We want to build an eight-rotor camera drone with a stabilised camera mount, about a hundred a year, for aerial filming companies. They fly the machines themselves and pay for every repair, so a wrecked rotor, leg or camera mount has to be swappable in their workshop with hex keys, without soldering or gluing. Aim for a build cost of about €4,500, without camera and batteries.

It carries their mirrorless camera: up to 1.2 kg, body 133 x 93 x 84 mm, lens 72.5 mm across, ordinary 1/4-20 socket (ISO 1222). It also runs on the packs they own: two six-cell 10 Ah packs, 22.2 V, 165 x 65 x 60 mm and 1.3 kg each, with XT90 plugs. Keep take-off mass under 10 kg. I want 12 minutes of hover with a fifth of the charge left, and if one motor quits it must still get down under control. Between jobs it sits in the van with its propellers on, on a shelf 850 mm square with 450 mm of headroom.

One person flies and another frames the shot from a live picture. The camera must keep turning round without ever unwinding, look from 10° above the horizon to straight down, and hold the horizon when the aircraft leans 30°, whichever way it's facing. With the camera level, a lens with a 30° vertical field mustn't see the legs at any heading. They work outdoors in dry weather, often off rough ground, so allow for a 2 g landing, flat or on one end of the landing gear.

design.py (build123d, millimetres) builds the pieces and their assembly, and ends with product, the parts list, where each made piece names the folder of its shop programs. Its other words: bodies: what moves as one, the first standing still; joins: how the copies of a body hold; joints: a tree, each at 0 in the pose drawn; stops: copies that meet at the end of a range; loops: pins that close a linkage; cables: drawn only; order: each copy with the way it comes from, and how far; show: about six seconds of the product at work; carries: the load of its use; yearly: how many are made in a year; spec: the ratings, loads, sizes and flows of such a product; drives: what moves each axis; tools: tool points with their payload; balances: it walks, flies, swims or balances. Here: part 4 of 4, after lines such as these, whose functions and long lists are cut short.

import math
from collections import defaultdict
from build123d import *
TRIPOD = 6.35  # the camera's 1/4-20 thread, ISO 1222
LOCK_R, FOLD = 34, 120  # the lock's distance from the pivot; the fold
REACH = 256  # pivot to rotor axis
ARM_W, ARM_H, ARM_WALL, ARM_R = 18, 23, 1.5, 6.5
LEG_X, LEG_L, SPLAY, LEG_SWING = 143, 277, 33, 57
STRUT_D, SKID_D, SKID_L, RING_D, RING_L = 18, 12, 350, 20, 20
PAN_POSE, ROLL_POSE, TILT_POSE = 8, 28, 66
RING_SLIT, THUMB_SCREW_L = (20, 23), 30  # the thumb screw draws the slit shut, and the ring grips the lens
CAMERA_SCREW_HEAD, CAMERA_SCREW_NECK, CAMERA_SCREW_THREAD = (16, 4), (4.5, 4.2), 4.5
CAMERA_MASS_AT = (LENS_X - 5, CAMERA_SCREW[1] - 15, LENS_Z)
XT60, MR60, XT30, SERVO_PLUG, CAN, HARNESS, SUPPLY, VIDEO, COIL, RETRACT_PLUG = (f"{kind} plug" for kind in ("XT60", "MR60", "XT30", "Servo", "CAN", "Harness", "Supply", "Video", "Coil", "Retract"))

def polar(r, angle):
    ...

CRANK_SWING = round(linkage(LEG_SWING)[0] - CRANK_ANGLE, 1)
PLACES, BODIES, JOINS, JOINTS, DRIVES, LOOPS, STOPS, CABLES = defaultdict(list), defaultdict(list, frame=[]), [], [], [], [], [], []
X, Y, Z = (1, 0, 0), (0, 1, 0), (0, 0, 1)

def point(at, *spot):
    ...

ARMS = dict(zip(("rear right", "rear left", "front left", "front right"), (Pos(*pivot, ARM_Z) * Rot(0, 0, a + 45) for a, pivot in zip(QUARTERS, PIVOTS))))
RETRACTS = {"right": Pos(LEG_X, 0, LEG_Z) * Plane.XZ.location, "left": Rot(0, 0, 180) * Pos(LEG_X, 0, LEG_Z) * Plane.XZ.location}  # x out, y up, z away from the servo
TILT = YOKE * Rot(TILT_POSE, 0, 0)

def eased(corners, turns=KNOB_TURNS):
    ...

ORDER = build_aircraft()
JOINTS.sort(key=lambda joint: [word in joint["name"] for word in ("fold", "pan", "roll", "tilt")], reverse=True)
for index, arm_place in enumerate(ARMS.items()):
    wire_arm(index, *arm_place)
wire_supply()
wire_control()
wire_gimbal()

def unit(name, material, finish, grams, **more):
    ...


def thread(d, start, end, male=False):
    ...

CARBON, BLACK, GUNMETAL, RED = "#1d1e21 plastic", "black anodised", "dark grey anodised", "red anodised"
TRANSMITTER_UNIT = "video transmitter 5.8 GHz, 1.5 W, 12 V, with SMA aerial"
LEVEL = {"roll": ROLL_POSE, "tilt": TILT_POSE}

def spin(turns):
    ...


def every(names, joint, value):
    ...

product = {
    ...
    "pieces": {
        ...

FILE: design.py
        "Thumb screw": unit("knurled thumb screw M4 x 30, with collar, head 16 x 9.5", "stainless steel 303", "blackened steel", 10.5, threads=[thread(4, (0, 0, 0), (0, 0, -THUMB_SCREW_L), True)]),
        "Camera screw": unit("captive camera screw 1/4-20, knurled head 16 x 4", "stainless steel 303", "blackened steel", 7.5, threads=[thread(TRIPOD, (0, 0, 0), (0, 0, -CAMERA_SCREW_THREAD), True)]),
        "Flight controller": unit("flight controller main unit, 5 V 2 W, CAN, 8 motor outputs", "aluminium case", "dark grey paint", 45),
        "Inertial unit": unit("inertial and pressure sensor unit, 5 V, CAN", "aluminium case", "aluminium", 45),
        "Power unit": unit("power management unit, 6S in, 5 V 3 A out, CAN", "aluminium case", "dark grey paint", 28),
        "Status light": unit("status LED module, 5 V 0.5 W, CAN", "polycarbonate", "#f1e2d0 plastic", 13),
        "GPS compass puck": unit("GPS receiver and compass 50 mm, 5 V, CAN", "ABS", "white plastic", 26),
        "Receiver": unit("radio receiver 2.4 GHz, 8 channels, 5 V, with wire aerials", "ABS", "black plastic", 14),
        "Regulator": unit("switching regulator, 6S in, 6.8 V 8 A out", "sleeved board", "black plastic", 26),
        "Video regulator": unit("switching regulator, 6S in, 12 V 3 A out", "sleeved board", "black plastic", 26),
        "Video transmitter": unit(TRANSMITTER_UNIT, "aluminium case", BLACK, 55),
        "Aerial": unit(TRANSMITTER_UNIT, "TPE", "black plastic", 11),
        "Gimbal control unit": unit("gimbal control unit, 6S in, 3 A, CAN", "aluminium case", BLACK, 63),
        "Video converter": unit("HDMI to AV converter, 7 to 26 V, with micro HDMI lead", "aluminium case", "dark grey paint", 12),
        "Gyro unit": unit("gimbal gyro and accelerometer unit, 7 to 26 V, CAN", "aluminium case", BLACK, 10),
        XT60: unit("XT60 plug on its leads, 30 A, 60 A peak", "pa6 and brass", "#f2c21b plastic", 3.5),
        MR60: unit("MR60 plug on its leads, 3 poles, 30 A, 60 A peak", "pa6 and brass", "#f2c21b plastic", 4.5),
        XT30: unit("XT30 plug on its lead, 15 A", "pa6 and brass", "#f2c21b plastic", 1),
        SERVO_PLUG: unit("servo plug on its lead, 3 ways, pitch 2.54, keyed", "pa6", "black plastic", 0.4),
        CAN: unit("CAN plug on its lead, 4 ways, pitch 1.5, keyed", "pa6", "dark grey plastic", 0.3),
        HARNESS: unit("crimp plug on its lead, 2 x 3 ways, pitch 1.25, 2.8 A, keyed", "pa6", "dark grey plastic", 0.15),
        SUPPLY: unit("supply plug on its lead, 2 ways, pitch 2.5, 3 A, keyed", "pa6", "#d8262c plastic", 0.3),
        VIDEO: unit("crimp plug on its lead, 2 ways, pitch 1.25, keyed", "pa6", "dark grey plastic", 0.15),
        COIL: unit("crimp plug on its lead, 3 ways, pitch 1.2, 2 A, keyed", "pa6", "dark grey plastic", 0.06),
        RETRACT_PLUG: unit("crimp plug on a servo's adapter lead, 3 ways, pitch 3, 5 A, keyed", "pa6", "black plastic", 0.8),
        "HDMI plug": unit("micro HDMI plug on its lead", "PVC", "black plastic", 3),
        "Battery plug": unit("XT90-S anti-spark plug, 90 A, 120 A peak", "pa6 and brass", "#f2c21b plastic", 15),
        "Battery strap": unit("hook-and-loop battery strap 20 x 650, non-slip, with buckle", "fabric", "black fabric", 16, flexible=True),
        "LED band": unit("LED strip 8 mm, 24 V 0.5 W, self-adhesive", "flexible board", "#c88a4a plastic", 1.5),
        "Light bar": unit("LED light bar 56 mm, 24 V 0.6 W", "FR4", "#3a2a1c plastic", 3),
        "Screw M3x6, thread lock": {"bought": "ISO7380 M3x6", "finish": "stainless steel"},
        "Screw M3x8, thread lock": {"bought": "ISO7380 M3x8", "finish": "stainless steel"},
        "Screw M3x10, thread lock": {"bought": "ISO7380 M3x10", "finish": "stainless steel"},
        "Screw M3x12, thread lock": {"bought": "ISO7380 M3x12", "finish": "stainless steel"},
        "Screw M3x16, thread lock": {"bought": "ISO7380 M3x16", "finish": "stainless steel"},
        "Countersunk screw M3x8, thread lock": {"bought": "ISO10642 M3x8", "finish": "stainless steel"},
        "Screw M4x8, thread lock": {"bought": "ISO7380 M4x8", "finish": "stainless steel"},
        "Dog screw M3x6, thread lock": {"bought": "ISO4762 M3x6"},
        "Cap screw M3x10, thread lock": {"bought": "ISO4762 M3x10"},
        "Cap screw M3x16, thread lock": {"bought": "ISO4762 M3x16"},
        "Screw M2.5x8, thread lock": {"bought": "ISO7380 M2.5x8", "finish": "stainless steel"},
        "Screw M2x16, thread lock": {"bought": "ISO4762 M2x16"},
        "Knob screw M3x20, thread lock": {"bought": "ISO4762 M3x20", "finish": "stainless steel"},
        "Tapping screw": {"bought": "TAPPING 2.9x9.5"},
        "Small tapping screw": {"bought": "TAPPING 2.2x6.5", "finish": "blackened steel"},
        "Stop pin": {"bought": "ISO2338 3x8"},
        "Long stop pin": {"bought": "ISO2338 3x16"},
    },
    "bodies": dict(BODIES),
    "joins": JOINS,
    "joints": JOINTS,
    "loops": LOOPS,
    "stops": STOPS,
    "drives": DRIVES,
    "tools": [{"on": "Cage base-1", "at": point(TILT, *CAMERA_MASS_AT), "payload_kg": 1.2}],
    "balances": True,
    # Two 6S 10 Ah packs, 165 x 65 x 60, lie fore and aft on their edges, one each side of the pedestal. Round them the strap's loop is 515 long.
    "carries": [{"on": ["Top plate-1"], "newtons": 26}],
    # Pack rail: two 6S packs in parallel, 22.2 V, through two XT90-S plugs and 10 AWG leads to the distribution board. It takes 60 A in hover and 190 A
    #   at full throttle, where each propeller absorbs 23 A; a motor draws its peak of 30 A only while it speeds up.
    #   Eight outlets of 25 A continuous, each by 14 AWG and an XT60 to a 40 A speed controller, and from it by an MR60 and three phases through the arm to one sensorless motor.
    #   Four outlets fused at 0.5 A to the LED bands and light bars, by in-line plugs; four fused at 5 A, by XT30s, to the two regulators, the power unit and the gimbal control unit.
    #   Packs and motors have no fuse, which would drop the aircraft: the flight controller watches the packs' voltage and lands it.
    # 5 V, 3 A: from the power unit along the CAN leads to flight controller, inertial unit, status light and GPS puck, and on to the pilot's receiver.
    #   The flight controller has a signal lead to each speed controller.
    # 6.8 V, 8 A: from the front regulator to the two retract servos, by adapters sleeved to the servos' leads, with plugs of their own shape, and with the pilot's receiver's signal.
    # 12 V, 3 A: from the rear regulator to the video transmitter, by supply plugs that fit nothing else.
    # Gimbal, 22.2 V, 3 A: from its control unit by one harness to the pan drive's board, and by another through the slip ring and the hollow shafts to the
    #   roll and tilt boards, the gyro and the video converter. The slip ring's eight ways are 2 + 2 for the supply, the CAN pair, and video with its screen.
    #   Each board drives its motor and reads its encoder. The control unit also feeds the camera operator's receiver.
    # Video: HDMI goes only from the camera to the converter under it. Composite video comes up the harness's coax, and from the control unit to the transmitter.
    # There is no brake, fan or stop button: the radio disarms the motors, and the plugs isolate the packs.
    "cables": CABLES,
    "order": ORDER,
    "show": [
        {"move": eased(ARMS), "seconds": 0.4},
        {"move": every(ARMS, "fold", FOLD / 2), "seconds": 0.7},
        {"move": every(ARMS, "fold", 0), "seconds": 0.7},
        {"move": eased(ARMS, 0), "seconds": 0.4},
        {"move": {**spin(2), **LEVEL, "pan": -PAN_POSE}, "seconds": 1, "steady": True},
        {"move": {**spin(6), **every(RETRACTS, "retract", CRANK_SWING)}, "seconds": 1.5, "steady": True},
        {"move": {**spin(10), "pan": 180, "tilt": TILT_POSE - 90, "roll": ROLL_POSE + 15}, "seconds": 1.5, "steady": True},
        {"move": {**spin(14), **LEVEL, "pan": 360 - PAN_POSE}, "seconds": 1.5, "steady": True},
        {"move": {**spin(17), **every(RETRACTS, "retract", 0)}, "seconds": 1.2, "steady": True},
    ],
    "spec": {"grams": 5200, "volts": 22.2, "watts": 1300, "use": "aircraft, outdoor",
             # Full thrust of one pair of rotors; a landing at 2 g with 9 kg, on one of two skids, flat or heel first. All last a moment.
             "loads": [{"on": "Motor plate-1", "newtons": 49, "way": list(Z), "at": point(ARMS["rear right"], REACH, 0, ARM_H / 2)},
                       {"on": "Tee-1", "newtons": 88, "way": list(Z), "at": point(RETRACTS["right"], *polar(LEG_L, SPLAY - 90), 0)},
                       {"on": "Skid ring-2", "newtons": 88, "way": list(Z), "at": point(RETRACTS["right"], *polar(LEG_L, SPLAY - 90), (RING_L - SKID_L) / 2)}]},
}
